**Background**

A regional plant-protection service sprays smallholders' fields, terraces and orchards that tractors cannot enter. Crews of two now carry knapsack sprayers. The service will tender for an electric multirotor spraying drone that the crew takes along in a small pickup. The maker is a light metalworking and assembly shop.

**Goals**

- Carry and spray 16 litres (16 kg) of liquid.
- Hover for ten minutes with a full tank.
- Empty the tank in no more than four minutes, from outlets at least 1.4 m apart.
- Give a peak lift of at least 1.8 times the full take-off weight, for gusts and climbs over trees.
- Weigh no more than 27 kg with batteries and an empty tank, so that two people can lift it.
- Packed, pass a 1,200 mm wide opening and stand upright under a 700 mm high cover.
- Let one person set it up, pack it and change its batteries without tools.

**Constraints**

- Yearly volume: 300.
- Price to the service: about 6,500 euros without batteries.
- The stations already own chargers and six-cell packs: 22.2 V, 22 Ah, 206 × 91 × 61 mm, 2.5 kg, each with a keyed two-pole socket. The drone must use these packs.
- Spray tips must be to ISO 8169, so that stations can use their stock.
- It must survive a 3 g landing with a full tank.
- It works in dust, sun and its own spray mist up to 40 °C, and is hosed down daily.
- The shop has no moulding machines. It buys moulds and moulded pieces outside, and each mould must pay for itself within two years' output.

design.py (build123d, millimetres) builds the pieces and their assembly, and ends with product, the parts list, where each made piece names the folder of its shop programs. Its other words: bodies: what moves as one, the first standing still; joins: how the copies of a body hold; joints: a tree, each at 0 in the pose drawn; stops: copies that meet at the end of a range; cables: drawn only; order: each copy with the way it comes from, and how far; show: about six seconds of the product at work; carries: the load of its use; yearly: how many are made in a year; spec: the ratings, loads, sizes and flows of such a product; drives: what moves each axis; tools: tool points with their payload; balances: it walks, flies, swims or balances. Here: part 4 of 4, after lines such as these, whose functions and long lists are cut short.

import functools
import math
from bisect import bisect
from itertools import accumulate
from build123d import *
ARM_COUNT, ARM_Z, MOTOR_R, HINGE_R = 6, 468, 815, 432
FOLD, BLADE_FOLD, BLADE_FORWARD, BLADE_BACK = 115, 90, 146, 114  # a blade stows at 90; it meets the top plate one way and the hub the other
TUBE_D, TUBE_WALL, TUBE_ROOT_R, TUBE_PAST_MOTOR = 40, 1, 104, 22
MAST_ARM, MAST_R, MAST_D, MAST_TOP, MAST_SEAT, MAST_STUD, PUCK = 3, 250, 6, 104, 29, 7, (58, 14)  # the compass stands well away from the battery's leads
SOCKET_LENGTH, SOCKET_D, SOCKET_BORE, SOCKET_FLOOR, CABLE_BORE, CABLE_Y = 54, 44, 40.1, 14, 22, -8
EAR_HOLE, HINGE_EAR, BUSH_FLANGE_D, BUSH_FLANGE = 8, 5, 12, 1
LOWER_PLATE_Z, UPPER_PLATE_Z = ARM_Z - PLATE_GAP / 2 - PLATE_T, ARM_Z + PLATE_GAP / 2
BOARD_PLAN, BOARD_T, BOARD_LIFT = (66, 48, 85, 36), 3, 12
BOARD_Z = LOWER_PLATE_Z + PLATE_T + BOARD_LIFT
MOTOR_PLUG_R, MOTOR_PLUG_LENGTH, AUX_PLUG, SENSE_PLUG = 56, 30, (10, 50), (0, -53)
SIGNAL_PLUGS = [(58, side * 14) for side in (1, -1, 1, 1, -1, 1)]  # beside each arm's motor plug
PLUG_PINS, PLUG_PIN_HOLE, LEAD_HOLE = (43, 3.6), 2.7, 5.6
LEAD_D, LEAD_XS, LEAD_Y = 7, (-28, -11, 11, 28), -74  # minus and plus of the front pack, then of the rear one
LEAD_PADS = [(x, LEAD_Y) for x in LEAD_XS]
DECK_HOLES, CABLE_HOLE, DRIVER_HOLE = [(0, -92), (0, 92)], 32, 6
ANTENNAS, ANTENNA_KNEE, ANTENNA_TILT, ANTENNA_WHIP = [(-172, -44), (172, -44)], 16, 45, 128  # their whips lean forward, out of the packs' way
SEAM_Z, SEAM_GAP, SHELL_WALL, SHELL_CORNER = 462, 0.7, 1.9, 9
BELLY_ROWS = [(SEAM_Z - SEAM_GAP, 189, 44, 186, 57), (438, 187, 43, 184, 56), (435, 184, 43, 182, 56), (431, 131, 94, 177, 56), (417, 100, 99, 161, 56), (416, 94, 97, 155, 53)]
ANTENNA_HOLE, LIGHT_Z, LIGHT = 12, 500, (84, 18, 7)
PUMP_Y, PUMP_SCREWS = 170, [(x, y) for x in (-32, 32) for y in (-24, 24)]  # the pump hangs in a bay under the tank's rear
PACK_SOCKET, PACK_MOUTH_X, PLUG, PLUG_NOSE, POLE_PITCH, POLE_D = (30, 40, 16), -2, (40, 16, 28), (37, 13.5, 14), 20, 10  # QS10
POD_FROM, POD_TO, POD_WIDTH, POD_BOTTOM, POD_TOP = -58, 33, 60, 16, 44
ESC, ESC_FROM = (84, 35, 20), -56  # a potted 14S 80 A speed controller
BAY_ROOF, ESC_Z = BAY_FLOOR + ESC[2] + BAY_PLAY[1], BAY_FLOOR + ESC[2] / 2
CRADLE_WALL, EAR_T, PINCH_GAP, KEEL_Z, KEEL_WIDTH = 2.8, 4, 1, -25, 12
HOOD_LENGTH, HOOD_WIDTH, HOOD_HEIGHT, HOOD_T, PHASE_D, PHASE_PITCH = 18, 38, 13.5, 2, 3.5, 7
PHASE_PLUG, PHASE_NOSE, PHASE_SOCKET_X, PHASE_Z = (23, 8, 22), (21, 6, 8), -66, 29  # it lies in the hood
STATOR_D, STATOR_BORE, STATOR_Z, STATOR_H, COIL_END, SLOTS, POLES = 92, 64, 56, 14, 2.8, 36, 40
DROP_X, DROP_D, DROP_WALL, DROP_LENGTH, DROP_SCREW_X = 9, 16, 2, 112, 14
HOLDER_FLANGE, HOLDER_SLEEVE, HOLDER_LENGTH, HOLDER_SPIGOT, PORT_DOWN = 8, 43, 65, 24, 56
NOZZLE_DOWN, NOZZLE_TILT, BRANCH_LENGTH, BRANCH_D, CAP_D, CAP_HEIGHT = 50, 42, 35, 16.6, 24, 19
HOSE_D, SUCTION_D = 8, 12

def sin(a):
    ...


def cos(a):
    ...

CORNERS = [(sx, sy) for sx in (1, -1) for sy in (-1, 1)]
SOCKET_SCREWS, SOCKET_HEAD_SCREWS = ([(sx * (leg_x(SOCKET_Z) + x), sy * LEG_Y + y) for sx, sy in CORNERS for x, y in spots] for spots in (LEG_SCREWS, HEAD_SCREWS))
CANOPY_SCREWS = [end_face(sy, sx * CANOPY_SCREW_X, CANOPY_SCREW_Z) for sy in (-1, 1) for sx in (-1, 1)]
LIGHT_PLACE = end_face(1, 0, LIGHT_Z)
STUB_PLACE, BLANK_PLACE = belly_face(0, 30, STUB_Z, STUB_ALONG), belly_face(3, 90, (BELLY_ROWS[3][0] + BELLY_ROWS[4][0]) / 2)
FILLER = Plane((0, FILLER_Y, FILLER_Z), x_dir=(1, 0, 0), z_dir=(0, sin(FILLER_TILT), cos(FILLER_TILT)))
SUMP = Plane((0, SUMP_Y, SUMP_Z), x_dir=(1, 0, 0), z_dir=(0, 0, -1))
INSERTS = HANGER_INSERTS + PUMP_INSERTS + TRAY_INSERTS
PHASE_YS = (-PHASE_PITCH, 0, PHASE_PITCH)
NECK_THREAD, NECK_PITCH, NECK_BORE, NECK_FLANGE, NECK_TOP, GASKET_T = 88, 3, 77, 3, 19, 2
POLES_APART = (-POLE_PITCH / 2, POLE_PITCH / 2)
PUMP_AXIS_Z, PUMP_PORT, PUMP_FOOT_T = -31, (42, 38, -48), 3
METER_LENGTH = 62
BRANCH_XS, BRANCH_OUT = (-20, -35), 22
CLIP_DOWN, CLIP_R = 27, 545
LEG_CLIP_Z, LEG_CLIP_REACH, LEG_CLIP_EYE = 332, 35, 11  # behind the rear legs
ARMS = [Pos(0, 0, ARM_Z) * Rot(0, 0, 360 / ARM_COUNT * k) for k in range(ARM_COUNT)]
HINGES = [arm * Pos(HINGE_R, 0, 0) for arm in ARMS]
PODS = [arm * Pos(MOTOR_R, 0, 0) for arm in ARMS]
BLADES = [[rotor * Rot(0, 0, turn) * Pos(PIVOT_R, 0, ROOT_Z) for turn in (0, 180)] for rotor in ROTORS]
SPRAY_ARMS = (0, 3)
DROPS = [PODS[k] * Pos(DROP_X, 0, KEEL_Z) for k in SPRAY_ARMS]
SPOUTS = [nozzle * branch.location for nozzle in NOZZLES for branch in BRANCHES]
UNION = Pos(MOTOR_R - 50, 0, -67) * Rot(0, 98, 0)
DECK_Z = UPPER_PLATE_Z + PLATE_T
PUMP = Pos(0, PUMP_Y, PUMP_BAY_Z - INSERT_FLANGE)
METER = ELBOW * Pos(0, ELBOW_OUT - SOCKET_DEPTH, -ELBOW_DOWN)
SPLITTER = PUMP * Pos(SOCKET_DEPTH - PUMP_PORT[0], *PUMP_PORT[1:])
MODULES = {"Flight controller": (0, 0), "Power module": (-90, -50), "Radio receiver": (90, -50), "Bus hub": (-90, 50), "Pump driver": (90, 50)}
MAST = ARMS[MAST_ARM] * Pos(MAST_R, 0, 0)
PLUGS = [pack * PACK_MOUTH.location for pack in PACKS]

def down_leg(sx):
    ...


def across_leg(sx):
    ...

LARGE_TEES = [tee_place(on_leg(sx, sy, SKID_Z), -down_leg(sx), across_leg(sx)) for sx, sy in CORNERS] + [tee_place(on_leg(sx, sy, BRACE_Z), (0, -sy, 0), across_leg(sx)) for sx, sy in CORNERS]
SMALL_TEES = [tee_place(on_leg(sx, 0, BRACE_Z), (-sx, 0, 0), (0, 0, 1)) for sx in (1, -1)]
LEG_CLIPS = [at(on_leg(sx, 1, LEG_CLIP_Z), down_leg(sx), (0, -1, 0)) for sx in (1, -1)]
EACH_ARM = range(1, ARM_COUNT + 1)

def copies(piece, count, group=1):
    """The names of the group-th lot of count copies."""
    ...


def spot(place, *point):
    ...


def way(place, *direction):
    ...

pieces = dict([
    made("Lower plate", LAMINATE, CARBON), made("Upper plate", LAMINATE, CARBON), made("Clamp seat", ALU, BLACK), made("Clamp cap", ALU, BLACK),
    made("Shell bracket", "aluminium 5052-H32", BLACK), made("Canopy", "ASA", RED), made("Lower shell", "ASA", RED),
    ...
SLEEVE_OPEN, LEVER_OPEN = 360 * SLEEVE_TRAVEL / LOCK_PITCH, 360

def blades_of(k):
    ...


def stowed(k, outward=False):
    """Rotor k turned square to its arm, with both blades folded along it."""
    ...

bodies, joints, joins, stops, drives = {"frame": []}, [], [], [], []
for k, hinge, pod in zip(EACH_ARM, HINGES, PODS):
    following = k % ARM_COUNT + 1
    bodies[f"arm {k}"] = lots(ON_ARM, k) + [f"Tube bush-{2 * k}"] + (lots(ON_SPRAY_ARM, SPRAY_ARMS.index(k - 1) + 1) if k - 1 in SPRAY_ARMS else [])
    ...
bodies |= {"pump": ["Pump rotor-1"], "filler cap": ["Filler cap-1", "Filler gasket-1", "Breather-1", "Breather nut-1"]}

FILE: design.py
joints += [{"name": "pump", "type": "hinge", "on": "frame", "moves": "pump", "at": spot(PUMP, 0, -25, PUMP_AXIS_Z), "axis": [0, 1, 0]},
           {"name": "filler cap", "type": "screw", "on": "frame", "moves": "filler cap", "at": list(FILLER.origin), "axis": list(FILLER.z_dir), "pitch": NECK_PITCH, "range": [0, 1800], "comes_out": True}]
drives.append({"joint": "pump", "by": ["Pump body-1", "Pump rotor-1"], "rated": 0.15, "peak": 0.3, "speed": 21000, "brake": False})

LARGE_TUBES = [(f"Skid-{(n + 1) // 2}", f"Leg-{n}") for n in range(1, 5)] + [(f"Leg-{n}", f"Side brace-{(n + 1) // 2}") for n in range(1, 5)]
SMALL_TUBES = [(f"Side brace-{n}", "Cross brace-1") for n in (1, 2)]
joins += [[f"{size} tee cap-{n + 1}", name, "clamp"] for size, tubes in (("Large", LARGE_TUBES), ("Small", SMALL_TUBES)) for n, pair in enumerate(tubes) for name in pair]
for n in range(1, 5):
    side = (n + 1) // 2
    joins += [[f"Foam foot-{n}", f"Skid-{side}", "press"], [f"Skid plug-{n}", f"Skid-{side}", "press"], [f"Clinch nut-{n}", f"Shell bracket-{side}", "press"]]
for n, pack in enumerate(("Front pack-1", "Rear pack-1"), 1):
    joins += [[f"Drop tube-{n}", f"Drop holder-{n}", "glue"], [f"Drop tube-{n}", f"Nozzle body-{n}", "press"], [f"Hose clip-{n}", f"Outer tube-{SPRAY_ARMS[n - 1] + 1}", "clamp"],
              [f"Leg clip-{n}", f"Leg-{2 * n}", "clamp"], [f"Plate grommet-{n + 1}", "Upper plate-1", "press"],
              [f"Battery plug-{n}", pack, "press"], [f"Lead seal-{n}", "Lower shell-1", "glue"], [pack, "Battery tray-1", "rests"]]
joins += [[f"{name}-1", "Upper plate-1", "glue"] for name in MODULES] + [[name, "Lower shell-1", "glue"] for name in copies("End gasket", 2) + copies("Side gasket", 4)]  # adhesive pads and strips
joins += [[name, "Tank-1", "press"] for name in copies("Tank insert", len(INSERTS))]
joins += [["Status light-1", "Canopy-1", "glue"], ["Mast clamp-1", f"Inner tube-{MAST_ARM + 1}", "clamp"], ["Filler neck-1", "Tank-1", "weld"], ["Sump neck-1", "Tank-1", "weld"],
          ["Flow meter-1", "Sump elbow-1", "press"], ["Hose splitter-1", "Pump body-1", "press"], ["Battery strap-1", "Battery tray-1", "tie"],
          ["Arm strap-1", "Leg-1", "tie"], ["Arm strap-1", "Leg-2", "tie"],
          ["Blanking plug-1", "Lower shell-1", "press"], ["Stub antenna-1", "Lower shell-1", "press"],
          ["Filler gasket-1", "Filler cap-1", "press"], ["Shell grommet-1", "Lower shell-1", "press"], ["Plate grommet-1", "Lower plate-1", "press"]]

# Supply rails
#   44.4 V from two 6S packs, put in series on the power board: 110 A at hover, 150 A in a climb, 330 A for ten seconds at most, of the 550 A that they give.
#   Each pack has a pair of 7 AWG leads, clamped under the lower plate, and one keyed plug; with either plug out nothing is live. Neither pack can charge the other.
#   The power module reads the bus, and the packs' junction through 10k; the flight controller does not arm unless each pack has 24 V, and lands when one falls to 21.6 V.
#   44.4 V to each speed controller: an XT60 plug on the board and two 12 AWG leads in the arm, 17 A at hover, 55 A at peak. Three phase wires go on from its keyed plug to the stator.
#   Through the hinge they lie in a stiff spiral wrap, which slides in the bores and cannot get between the butt faces.
#   44.4 V to the pump driver (2 A) and the power module (0.4 A), each behind a fuse on the board. The driver's three-core lead feeds the pump.
#   5 V, 3 A from the power module to the flight controller, and through it to the radio receiver, bus hub, satellite receiver, status light and flow meter.
# Signals: six throttle pulses go by a ribbon to the power board and on through the arms; the pump driver and flow meter have leads of their own.
# A rotor lifts 63 N at 2,850 rpm and 2.2 N m, and 137 N at 4,200 rpm and 4.8 N m, for which its motor takes 61 A at 39 V.
# The pump sends 5 L/min to the four tips at 3.8 bar.
# The shells meet on a foam strip and drain through their floor. The board is varnished; the controllers are potted, and lie in thermal paste.
# There are no brakes or encoders, and no stop button: the controllers stop on a radio command or when the throttle pulse is lost.
RED_LEAD, BLACK_LEAD, HOSE = "#a01420 plastic", "black rubber", "#dcdce0 plastic"
TWIST_R, TWIST_PITCH, BUNDLE_R, WRAP_D = 11, 112, 2.8, 12


def point(body, place, position, direction=None):
    return [body, spot(place, *position), *([way(place, *direction)] if direction else [])]


def lead(d, finish, *points):
    """A cable on the frame, through positions or (position, direction)."""
    return {"d": d, "finish": finish, "through": [point("frame", Pos(), *(p if len(p) == 2 else [p])) for p in points]}


def through_hinge(k, y=0.0, z=0.0):
    return [point(f"arm {k}" if x > 0 else "frame", HINGES[k - 1], (x, CABLE_Y + y, z), (1, 0, 0)) for x in (-28, -16, 16, 28)]


def arm_lead(k, d, finish, phase, start, end_y):
    """From the board through both tubes to the speed controller; a loose twist in each tube is the slack for the fold."""
    arm, outer, y, z, end = ARMS[k - 1], f"arm {k}", BUNDLE_R * cos(phase), BUNDLE_R * sin(phase), MOTOR_R + ESC_FROM + ESC[0]
    twist = lambda body, x0: [point(body, arm, (x0 + n * TWIST_PITCH / 4, TWIST_R * cos(phase + 90 * n), TWIST_R * sin(phase + 90 * n))) for n in range(9)]
    return {"d": d, "finish": finish, "through": [
        *[point("frame", arm, *p) for p in start], point("frame", arm, (TUBE_ROOT_R + 6, y, z), (1, 0, 0)), *twist("frame", TUBE_ROOT_R + 46),
        *through_hinge(k, y, z), *twist(outer, HINGE_R + 60),
        point(outer, arm, (MOTOR_R - 20, end_y, 2), (1, 0, 0)), point(outer, arm, (end + 1, end_y, 2), (1, 0, 0)), point(outer, arm, (end + 15, end_y, (ESC_Z + 2) / 2), (0, 0, 1)),
        point(outer, arm, (end, end_y, ESC_Z), (-1, 0, 0))]}


def phase_wire(k, n):
    y, loop = PHASE_YS[n], 128 + 12 * n
    path = [((-35.5, y / 2, STATOR_Z - COIL_END - 0.2), (-0.5, 0, -1)), ((-46, y / 2, POD_TOP + 2.3), (-1, 0, 0)), ((-66, y * 0.7, POD_TOP + 3), (-1, 0, 0)), ((-loop + 16, y, 48 + n), (-1, 0, 0)),
            ((-loop, y, 36), (0, 0, -1)), ((-loop + 14, y, 24), (1, 0, 0)), ((PHASE_SOCKET_X - PHASE_PLUG[2], y, PHASE_Z), (1, 0, 0))]
    return {"d": PHASE_D, "finish": BLACK_LEAD, "through": [point(f"arm {k}", PODS[k - 1], *p) for p in path]}


def through_clip(n, y=0.0, way=1):
    """A cable's point in a leg clip's eye, going down the leg or up it."""
    return spot(LEG_CLIPS[n], 0, 0, -LEG_CLIP_REACH - y), tuple(way * down_leg(1 - 2 * n))


def spray_hoses(k, on_frame):
    """Under a side arm: from the splitter to the union, and on to the drop tube."""
    arm, outer, union_place = ARMS[k - 1], f"arm {k}", ARMS[k - 1] * UNION
    main = lead(HOSE_D, HOSE, *on_frame)
    main["through"] += [point("frame", arm, (HINGE_R - 40, 0, -52), (1, 0, 0)), point(outer, arm, (HINGE_R + 40, 0, -46)), point(outer, arm, (CLIP_R, 0, -CLIP_DOWN), (1, 0, 0)),
                        point(outer, arm, (MOTOR_R - 170, 0, -48)), point(outer, union_place, (0, 0, -24), (0, 0, 1)), point(outer, union_place, (0, 0, -6), (0, 0, 1))]
    port = (MOTOR_R + DROP_X - DROP_D / 2 - 13, 0, KEEL_Z - PORT_DOWN)
    return [main, {"d": HOSE_D, "finish": HOSE, "through": [point(outer, union_place, (0, 0, 6), (0, 0, 1)), point(outer, union_place, (0, 0, 19), (0, 0, 1)), point(outer, arm, port, (1, 0, 0))]}]


BOARD_TOP, PLUG_END = BOARD_Z + BOARD_T, MOTOR_PLUG_R + MOTOR_PLUG_LENGTH / 2
# Each pair has 170 mm or more of free lead, so that its plug is laid aside on the tank while the packs are changed
LEAD_WAYS = [[((-28, -78, 382), (0, -0.3, -1)), ((-2, -94, 353), (1, -0.2, -0.1)), ((40, -100, 352), (1, 0, 0)), ((69, -71, 353), (0, 1, 0.1)), ((40, -42, 357), (-1, 0, 0))],
             [((-11, -75, 386), (0, -0.1, -1)), ((16, -84, 361), (1, -0.2, 0)), ((44, -88, 363), (1, 0, 0)), ((77, -55, 361), (0, 1, -0.1)), ((44, -22, 357), (-1, 0, 0))],
             [((25, -64, 386), (0.7, 0.5, -0.7)), ((58, -34, 372), (0.6, 0.8, -0.2)), ((68, -3, 364), (0, 1, -0.25)), ((44, 22, 357), (-1, 0, 0))],
             [((45, -67, 385), (0.8, 0.35, -0.7)), ((78, -34, 372), (0.5, 0.9, -0.2)), ((86, 5, 364), (0, 1, -0.2)), ((50, 42, 357), (-1, 0, 0))]]
PACK_POLES = POLES_APART[::-1]  # minus, then plus: on both packs, minus lies on the side of the plug's cut corners
cables = [lead(LEAD_D, (BLACK_LEAD, RED_LEAD)[n % 2], ((*pad, BOARD_Z), (0, 0, -1)), ((*pad, BELLY_ROWS[-1][0]), (0, 0, -1)), *between,
               (spot(PLUGS[n // 2], -PLUG[2], pole, 0), (-1, 0, 0))) for n, (pad, between, pole) in enumerate(zip(LEAD_PADS, LEAD_WAYS, 2 * PACK_POLES))]
for k, (r, y) in zip(EACH_ARM, SIGNAL_PLUGS):
    low = BOARD_TOP + 4 - ARM_Z
    cables += [arm_lead(k, 4, RED_LEAD, -30, [((PLUG_END, PLUG_PINS[1], low), (1, 0, 0))], 6), arm_lead(k, 4, BLACK_LEAD, 210, [((PLUG_END, -PLUG_PINS[1], low), (1, 0, 0))], -6),
               arm_lead(k, 2.5, "white plastic", 90, [((r, y, low), (0, 0, 1)), ((r + 12, 0.85 * y, low + 12), (1, -0.3, 0))], 0), *[phase_wire(k, n) for n in range(3)],
               {"d": WRAP_D, "finish": BLACK_LEAD, "through": through_hinge(k)}]
D, FRONT_HOLE, REAR_HOLE = DECK_Z, DECK_HOLES[0][1], DECK_HOLES[1][1]
cables += [
    lead(4, "grey plastic", ((0, -38.5, D + 9), (0, -1, 0)), ((0, -72, D + 14), (0, -1, 0)), ((0, FRONT_HOLE + 4, D - 2), (0, 0, -1)), ((0, -72, 479), (0, 1, 0)), ((0, -17, 479), (0, 1, 0)),
         ((0, 0, BOARD_TOP + 4), (0, 0, -1))),  # throttle ribbon
    *[lead(2, colour, ((-AUX_PLUG[0] + 5 * n - 2.5, AUX_PLUG[1], BOARD_TOP + 4), (0, 0, 1)), (-11 + 4 * n, 68, 479), ((-9 + 3 * n, REAR_HOLE - 5, D - 2), (0, 0, 1)), ((-10 + 3 * n, 72, D + 15), (0, -1, 0.3)),
           (-33 + 3 * n, 22, D + 22), (-38 + 3 * n, -20 - 2 * n, D + 18), ((-62.5, -48 - 4 * n, D + 8), (-1, 0, 0))) for n, colour in enumerate((RED_LEAD, BLACK_LEAD))],  # power module
    lead(2, "yellow plastic", ((*SENSE_PLUG, BOARD_TOP + 4), (0, 0, 1)), (-5, -64, 473), ((-7, FRONT_HOLE + 4, D - 2), (0, 0, 1)), ((-14, -72, D + 9), (-0.6, 1, 0)), ((-62.5, -57, D + 8), (-1, 0, 0))),  # the packs' junction

    *[lead(2.5, colour, ((AUX_PLUG[0] - 5 * n + 2.5, AUX_PLUG[1], BOARD_TOP + 4), (0, 0, 1)), (11 - 4 * n, 68, 479), ((8 - 4 * n, REAR_HOLE - 6, D - 2), (0, 0, 1)), ((10 - 4 * n, 70, D + 11), (0.2, -1, 0)),
           (30, 44 - 4 * n, D + 16), ((64, 50 - 4 * n, D + 12), (1, 0, 0))) for n, colour in enumerate((RED_LEAD, BLACK_LEAD))],  # pump driver
    lead(3, BLACK_LEAD, ((-62.5, -42, D + 8), (1, 0, 0)), ((-25.5, -20, D + 9), (1, 0, 0))),  # 5 V and both voltages to the flight controller
    lead(2.5, BLACK_LEAD, ((62.5, -43, D + 7), (-1, 0, 0)), ((25.5, -20, D + 9), (-1, 0, 0))),  # radio receiver
    lead(2.5, BLACK_LEAD, ((-65.5, 44, D + 6.5), (1, 0, 0)), ((-25.5, 20, D + 9), (1, 0, 0))),  # bus hub
    lead(2, "white plastic", ((64, 40, D + 12), (-1, 0, 0)), ((25.5, 18, D + 9), (-1, 0, 0))),  # pump command
    lead(3, BLACK_LEAD, (spot(MAST, -13, 0, MAST_TOP), (0, 0, -1)), spot(MAST, -8, 0, 50), spot(MAST, -22, 0, 25), spot(MAST, -38, -18, 15), spot(MAST, -46, -23, -8), (-198, 24, 434), (-172, 32, 416),
         (-120, 50, 401), (-40, 100, 404), ((-1, 116, 417), (0, 0, 1)), ((-1, 116, 446), (0, 0, 1)), ((-1, REAR_HOLE + 9, D - 2), (0, 0, 1)), ((0, 82, D + 16), (0, -1, 0)),
         ((2, 38.5, D + 9), (0, -1, 0))),  # satellite receiver, along its arm and under the belly
    lead(2.5, BLACK_LEAD, ((-80, 67.5, D + 6.5), (0, 1, 0)), (-50, 116, D + 10), ((0, 160, LIGHT_Z), (0, 1, 0)), (tuple(LIGHT_PLACE.origin), (0, 1, 0))),  # status light
    *[lead(2, BLACK_LEAD, ((62.5, -51 - 3 * n, D + 7), (-1, 0, 0)), (26, -66 - 3 * n, D + 9 + 2 * n), ((9 - 3 * n, FRONT_HOLE - 4 * n, D - 2), (0, 0, -1)), *between, end) for n, (between, end) in enumerate((
        ([(16, -62, 486), (52, -36, 487), (140, -45, 478)], ((*ANTENNAS[1], LOWER_PLATE_Z + 9), (0, 0, -1))),
        ([(10, -62, 487), (34, -10, 487), (60, 36, 487), (128, 64, 472)], (spot(STUB_PLACE.location, 0, 0, -SHELL_WALL - 2), tuple(STUB_PLACE.z_dir))),
        ([(-14, -78, 479), (-52, -36, 487), (-140, -45, 478)], ((*ANTENNAS[0], LOWER_PLATE_Z + 9), (0, 0, -1)))))],  # right whip, stub and left whip
    lead(5, BLACK_LEAD, ((64, 57, D + 12), (-1, 0, 0)), (32, 58, D + 18), ((10, 80, D + 17), (-0.3, 1, 0)), ((5, REAR_HOLE + 5, D - 2), (0, 0, -1)), ((3, 112, 446), (0, 0, -1)), ((3, 112, 417), (0, 0, -1)),
         (20, 112, 376), ((70, 114, 350), (1, 0, 0)), ((130, 120, 349), (1, 0.1, 0)), through_clip(0, -2), (170, 134, 266), (148, 146, 200), (84, 152, 152), ((23, PUMP_Y - 4, 162), (-1, 0, 0.4))),  # pump, over the tank's shoulder
    lead(3, BLACK_LEAD, ((-14, 38.5, D + 9), (0, 1, 0)), ((-13, 84, D + 13), (0.3, 1, 0)), ((-7, REAR_HOLE + 8, D - 2), (0, 0, -1)), ((-3, 112, 446), (0, 0, -1)), ((-3, 112, 414), (0, 0, -1)),
         (16, 118, 374), ((70, 120, 349), (1, 0, 0)), ((130, 125, 349), (1, 0.1, 0)), through_clip(0, 3), (177, 134, 266), (156, 136, 198), (84, 126, 140), (spot(METER, 5, METER_LENGTH / 2 + 2, 16), (-1, 0, 0))),  # flow meter
    lead(SUCTION_D, HOSE, (spot(METER, 0, METER_LENGTH, 0), (0, 1, 0)), (36, 160, 110), ((92, 178, 131), (0, 1, 0.4)), (spot(PUMP, *PUMP_PORT), (-1, 0, 0))),
    *spray_hoses(1, [(spot(SPLITTER, BRANCH_XS[0], -BRANCH_OUT, 0), (0, -1, 0)), (-44, 140, 141), ((0, 116, 137), (1, 0, 0)), (58, 136, 137), (106, 160, 156), (152, 160, 204), (180, 144, 270), (192, 120, 330), (216, 66, 388), (264, 20, 424), (330, 0, 424)]),
    *spray_hoses(4, [(spot(SPLITTER, BRANCH_XS[1], -BRANCH_OUT, 0), (0, -1, 0)), (-92, 150, 150), (-146, 156, 196), (-170, 146, 270), through_clip(1, 0, -1), (-126, 112, 392), (-110, 66, 406), (-160, 14, 414), (-300, 0, 412)]),
]


def put(names, start=None, travel=30, **more):
    names = [names] if isinstance(names, str) else list(names)
    return {"put": names, **({"from": [round(v, 6) for v in start], "travel": travel} if start else {}), **more}


def group(name, steps, start, travel):
    return [{"group": name, "steps": steps}, put("@" + name, start, travel)]


ABOVE, BELOW = (0, 0, 1), (0, 0, -1)


def motor_steps(k):
    rings = [[f"Bearing outer ring-{n}", f"Bearing inner ring-{n}"] for n in (2 * k - 1, 2 * k)]
    return [put(f"Motor base-{k}"), put(rings[0], BELOW), put(f"Bearing circlip-{k}", BELOW), put(f"Bearing spacer-{k}", ABOVE), put(f"Bearing spring-{k}", ABOVE),
            put(f"Creep ring-{k}", ABOVE), put(rings[1], ABOVE), put(f"Stator-{k}", ABOVE),
            *group(f"bell {k}", [put(f"Bell-{k}"), put(f"Motor shaft-{k}", ABOVE, 50), put(f"Magnet ring-{k}", BELOW, 40)], ABOVE, 50),
            put(f"Retainer-{k}", BELOW), put(f"Retainer screw-{k}", BELOW)]


def arm_steps(k):
    out, back, left, right = (way(ARMS[k - 1], *v) for v in ((1, 0, 0), (-1, 0, 0), (0, 1, 0), (0, -1, 0)))
    cross, side, bushes = copies("Socket rivet", 4, k) + copies("Cross pin", 2, k), copies("Controller screw", 4, k), copies("Tube bush", 2, k)
    pod = [put(f"Pod housing-{k}"), put(f"Speed controller-{k}", out, 110), put(side[0::2], right), put(side[1::2], left), put(f"Wire hood-{k}", back), put(copies("Hood screw", 2, k), back, 40),
           *group(f"motor {k}", motor_steps(k), ABOVE, 30), put(copies("Motor screw", 4, k), BELOW, 45), put(f"Phase plug-{k}", back)]
    fork = [put(f"Outer socket-{k}"), *[put(name, path=[[0, 0, -s * (HINGE_EAR + 1)], [30 * v for v in left]]) for name, s in zip(copies("Hinge bush", 2, k), (-1, 1))]]
    return [put(f"Inner socket-{k}"), *group(f"fork {k}", fork, out, 30), put(f"Hinge spring-{k}", left), put(f"Hinge pin-{k}", ABOVE, 45), put(f"Pin screw-{k}", left),
            put(f"Inner tube-{k}", back, 60), put(f"Outer tube-{k}", out, 60),
            put(cross[0::2], right), put(cross[1::2], left), put(bushes[0], back), put(bushes[1], out), put(f"Lock sleeve-{k}", out, 450), put(f"Sleeve lever-{k}", ABOVE), put(f"Sleeve stop-{k}", out, 340),
            *([put(f"Hose clip-{SPRAY_ARMS.index(k - 1) + 1}", out, 310)] if k - 1 in SPRAY_ARMS else []), *[put("Mast clamp-1", back, 170)] * (k - 1 == MAST_ARM),
            put(f"Chafe band-{k}", out, 200), put(f"Arm collar-{k}", back, 110), *group(f"pod {k}", pod, ABOVE, 40),
            *group(f"cradle {k}", [put(f"Pod cradle-{k}"), put(copies("Pod pin", 3, k), BELOW)], BELOW, 50), put(copies("Pinch screw", 4, k), BELOW, 55), put(f"Nose cap-{k}", out), put(copies("Nose screw", 2, k), out)]


def tee_steps(size, n):
    place, first = (LARGE_TEES, 0) if size == "Large" else (SMALL_TEES, len(LARGE_TEES))
    up, down = way(place[n - 1], 0, 0, 1), way(place[n - 1], 0, 0, -1)
    return [put(f"{size} tee seat-{n}", down, 20), put(f"{size} tee cap-{n}", up, 20), put(copies("Tee screw", 2, first + n), up, 25)]


def nozzle_steps(n):
    steps = [put(f"Drop holder-{n}", BELOW, 20), put(copies("Holder screw", 2, n), BELOW, 20), put(f"Hose fitting-{n}", way(DROPS[n - 1], -1, 0, 0)),
             put(f"Drop tube-{n}", BELOW, 40), put(f"Nozzle body-{n}", BELOW), put(f"Hose union-{n}", BELOW, 20)]
    for m in (2 * n - 1, 2 * n):
        axis = way(SPOUTS[m - 1], 0, 0, 1)
        steps += [put(f"Tip gasket-{m}", axis), put(f"Spray tip-{m}", axis), put(f"Nozzle cap-{m}", axis, turn={"at": spot(SPOUTS[m - 1], 0, 0, 0), "axis": axis, "angle": 90})]
    return steps


OUTWARD = list(FILLER.z_dir)
tank_steps = [put("Tank-1"), put(copies("Tank insert", 8), BELOW, 120), put(copies("Tank insert", 4, 3), ABOVE, 120), put("Battery tray-1", ABOVE, 120), put(copies("Tray screw", 4), ABOVE, 120),
              put(copies("Tank hanger", 4), BELOW, 150), put(copies("Hanger washer", 4), BELOW, 120), put(copies("Hanger screw", 4), BELOW, 120),
              put("Filler neck-1", OUTWARD), put("Sump neck-1", BELOW), put("Strainer-1", BELOW, 50),
              *group("outlet", [put("Outlet cap-1"), put("Outlet gasket-1", ABOVE), put("Sump elbow-1", BELOW)], BELOW, 30), put("Flow meter-1", (0, 1, 0)),
              *group("pump unit", [put(["Pump body-1", "Pump rotor-1"]), put("Hose splitter-1", (-1, 0, 0))], BELOW, 20),
              put(copies("Pump washer", 4), BELOW, 70), put(copies("Pump screw", 4), BELOW, 70)]
order = [put("Lower plate-1"), put("Plate grommet-1", BELOW, 10), put(copies("Clamp seat", 12), ABOVE), put(copies("Seat screw", 24), BELOW), put("Lead clamp-1", BELOW), put(copies("Lead clamp screw", 2), ABOVE),
         put(copies("Leg socket", 4), ABOVE, 50), put(copies("Socket screw", len(SOCKET_SCREWS)), BELOW), put(copies("Shell spacer", 4), BELOW), put(copies("Spacer screw", 4), ABOVE),
         put(copies("Board spacer", 4), ABOVE), put(copies("Board spacer screw", 4), BELOW), *group("board", [put("Power board-1"), put(copies("Motor plug", 6), ABOVE)], ABOVE, 50), put(copies("Board screw", 4), ABOVE),
         put("Lead clamp cap-1", BELOW), put(copies("Lead cap screw", 2), (0, -1, 0)), put(copies("Standoff", 8), ABOVE), put(copies("Lower standoff screw", 8), BELOW),
         *group("belly", [put("Lower shell-1"), put("Lead seal-1", ABOVE, 60), put("Lead seal-2", ABOVE, 60), put(copies("End gasket", 2) + copies("Side gasket", 4), ABOVE),
                          put("Shell grommet-1", BELOW, 10), put("Blanking plug-1", BLANK_PLACE.z_dir, 10)], BELOW, 60), put(copies("Shell screw", 4), BELOW),
         put("Stub antenna-1", STUB_PLACE.z_dir, 10), put(copies("Antenna", 2), BELOW), put(copies("Antenna nut", 2), ABOVE)]
for n, (sx, sy) in enumerate(CORNERS, 1):
    order += [put(f"Leg-{n}", down_leg(sx), 80), put(f"Leg bolt-{n}", across_leg(sx), 40)]
for n, sx in enumerate((1, -1), 1):
    ends = [step for m, sy in ((2 * n - 1, -1), (2 * n, 1)) for step in (put(f"Foam foot-{m}", (0, sy, 0), 120), put(f"Skid plug-{m}", (0, sy, 0)))]
    order += [put(f"Leg clip-{n}", down_leg(sx), 350), put(copies("Hanger block", 2, n), down_leg(sx), 330), *group(f"skid {n}", [put(f"Skid-{n}"), *ends], down_leg(sx), 30),
              put(f"Side brace-{n}", across_leg(sx))]
    order += [step for m in (2 * n - 1, 2 * n, 2 * n + 3, 2 * n + 4) for step in tee_steps("Large", m)]
order += [{"group": "tank", "steps": tank_steps}, put("@tank", path=[[0, 0, -75], [0, 450, 0]]), *[put(copies("Hanger bolt", 2, n), (0, -sy, 0), 40) for n, (sx, sy) in enumerate(CORNERS, 1)],
          put("Cross brace-1", (0, -1, 0), 20), *tee_steps("Small", 1), *tee_steps("Small", 2)]
for k in EACH_ARM:
    order += group(f"whole arm {k}", arm_steps(k), ABOVE, 60)
order += [put(copies("Clamp cap", 12), ABOVE), put(copies("Clamp screw", 24), ABOVE, 40),
          *group("deck", [put("Upper plate-1"), put(copies("Plate grommet", 3)[1:], BELOW, 10)], ABOVE, 30), put(copies("Deck screw", 24) + copies("Upper locating screw", 6) + copies("Socket head screw", 8), ABOVE)]
for n, sy in enumerate((-1, 1), 1):
    order += group(f"bracket {n}", [put(f"Shell bracket-{n}"), put(copies("Clinch nut", 2, n), -CANOPY_SCREWS[2 * n - 1].z_dir, 10)], (0, sy, 0.3), 40)
order += [put(copies("Upper standoff screw", 8), ABOVE), put([f"{name}-1" for name in MODULES], ABOVE), put("Canopy-1", ABOVE, 140),
          *[put(copies("Canopy screw", 2, n), CANOPY_SCREWS[2 * n - 1].z_dir, 15) for n in (1, 2)], put("Status light-1", LIGHT_PLACE.z_dir, 15),
          put("Satellite receiver-1", ABOVE), *nozzle_steps(1), *nozzle_steps(2)]
order += [*group("cap", [put("Filler cap-1"), put("Filler gasket-1", [-v for v in OUTWARD]), put("Breather-1", OUTWARD), put("Breather nut-1", [-v for v in OUTWARD])], OUTWARD, 25),
          put(copies("Hub", 6), ABOVE, 40), put(copies("Hub screw", 24), ABOVE), put(copies("Pivot bush", 12), ABOVE), put(copies("Wave washer", 12), ABOVE), put(copies("Friction washer", 24)[0::2], ABOVE),
          *[step for k in EACH_ARM for blade, eye in zip(blades_of(k), copies("Blade eye", 2, k)) for step in group(blade.lower(), [put(eye), put(blade, ABOVE)], ABOVE, 30)],
          put(copies("Friction washer", 24)[1::2], ABOVE), put(copies("Top plate", 6), ABOVE), put(copies("Blade bolt", 12), ABOVE, 35),
          put("Front pack-1", (-1, 0, 0), 320), put("Rear pack-1", (-1, 0, 0), 320), put("Battery strap-1", in_place="tied"), put(copies("Battery plug", 2), (1, 0, 0), 40),
          put("Arm strap-1", in_place="tied")]

spin = lambda turns: {f"rotor {k}": (360 if k % 2 else -360) * turns for k in EACH_ARM}
stow = {name: value for k in EACH_ARM for name, value in stowed(k).items()}
show = [{"move": spin(1), "seconds": 0.8}, {"move": {**spin(9), "pump": 2880}, "seconds": 2.4, "steady": True}, {"move": spin(10), "seconds": 0.7},
        {"move": {name: value + spin(10).get(name, 0) for name, value in stow.items()} | {f"lever {k}": LEVER_OPEN for k in EACH_ARM}, "seconds": 1.2},
        {"move": {f"sleeve {k}": SLEEVE_OPEN for k in EACH_ARM}, "seconds": 0.8}, {"move": {f"fold {k}": FOLD for k in EACH_ARM}, "seconds": 2}]

product = {
    "name": "Six-rotor crop sprayer, 16 litres", "yearly": 300, "pieces": pieces, "bodies": bodies, "joins": joins, "joints": joints, "stops": stops, "drives": drives,
    "tools": [{"on": "Tank-1", "at": [4, 14, 242], "payload_kg": 16}], "balances": True, "cables": cables, "order": order, "show": show,
    "carries": [{"on": ["Tank-1"], "newtons": 160}],
    "spec": {"grams": 21400,  # an estimate: 37.4 kg at take-off, less 16 kg of liquid
             "volts": 44.4, "watts": 4700, "run_hours": 0.17,
             "loads": [{"on": "Hub-1", "newtons": 150, "way": [0, 0, 1]},  # a rotor's peak thrust
                       {"on": "Anticlockwise blade-1", "newtons": 2250, "way": way(BLADES[0][0], 1, 0, 0), "at": spot(BLADES[0][0], 110, -5, 0)},  # a blade's pull at full speed
                       {"on": "Tank-1", "newtons": 690, "way": [0, 0, -1]},  # tank, liquid, packs and pump at 3 g
                       {"in": "Tank-1", "bar": 0.1}, {"in": "Filler cap-1", "bar": 0.1}],  # the tank is vented; its liquid gives 0.05 bar in a hard climb
             "flows": [{"of": "water", "bar": 0.1, "in": list(SUMP.offset(-30).origin), "out": spot(METER, 0, METER_LENGTH - 2, 0), "bore": 6},
                       {"of": "water", "bar": 4, "in": spot(DROPS[0], -DROP_D / 2 - 11, 0, -PORT_DOWN), "out": spot(SPOUTS[0], 0, 0, BRANCH_LENGTH + 3), "bore": 2.5}]},
}
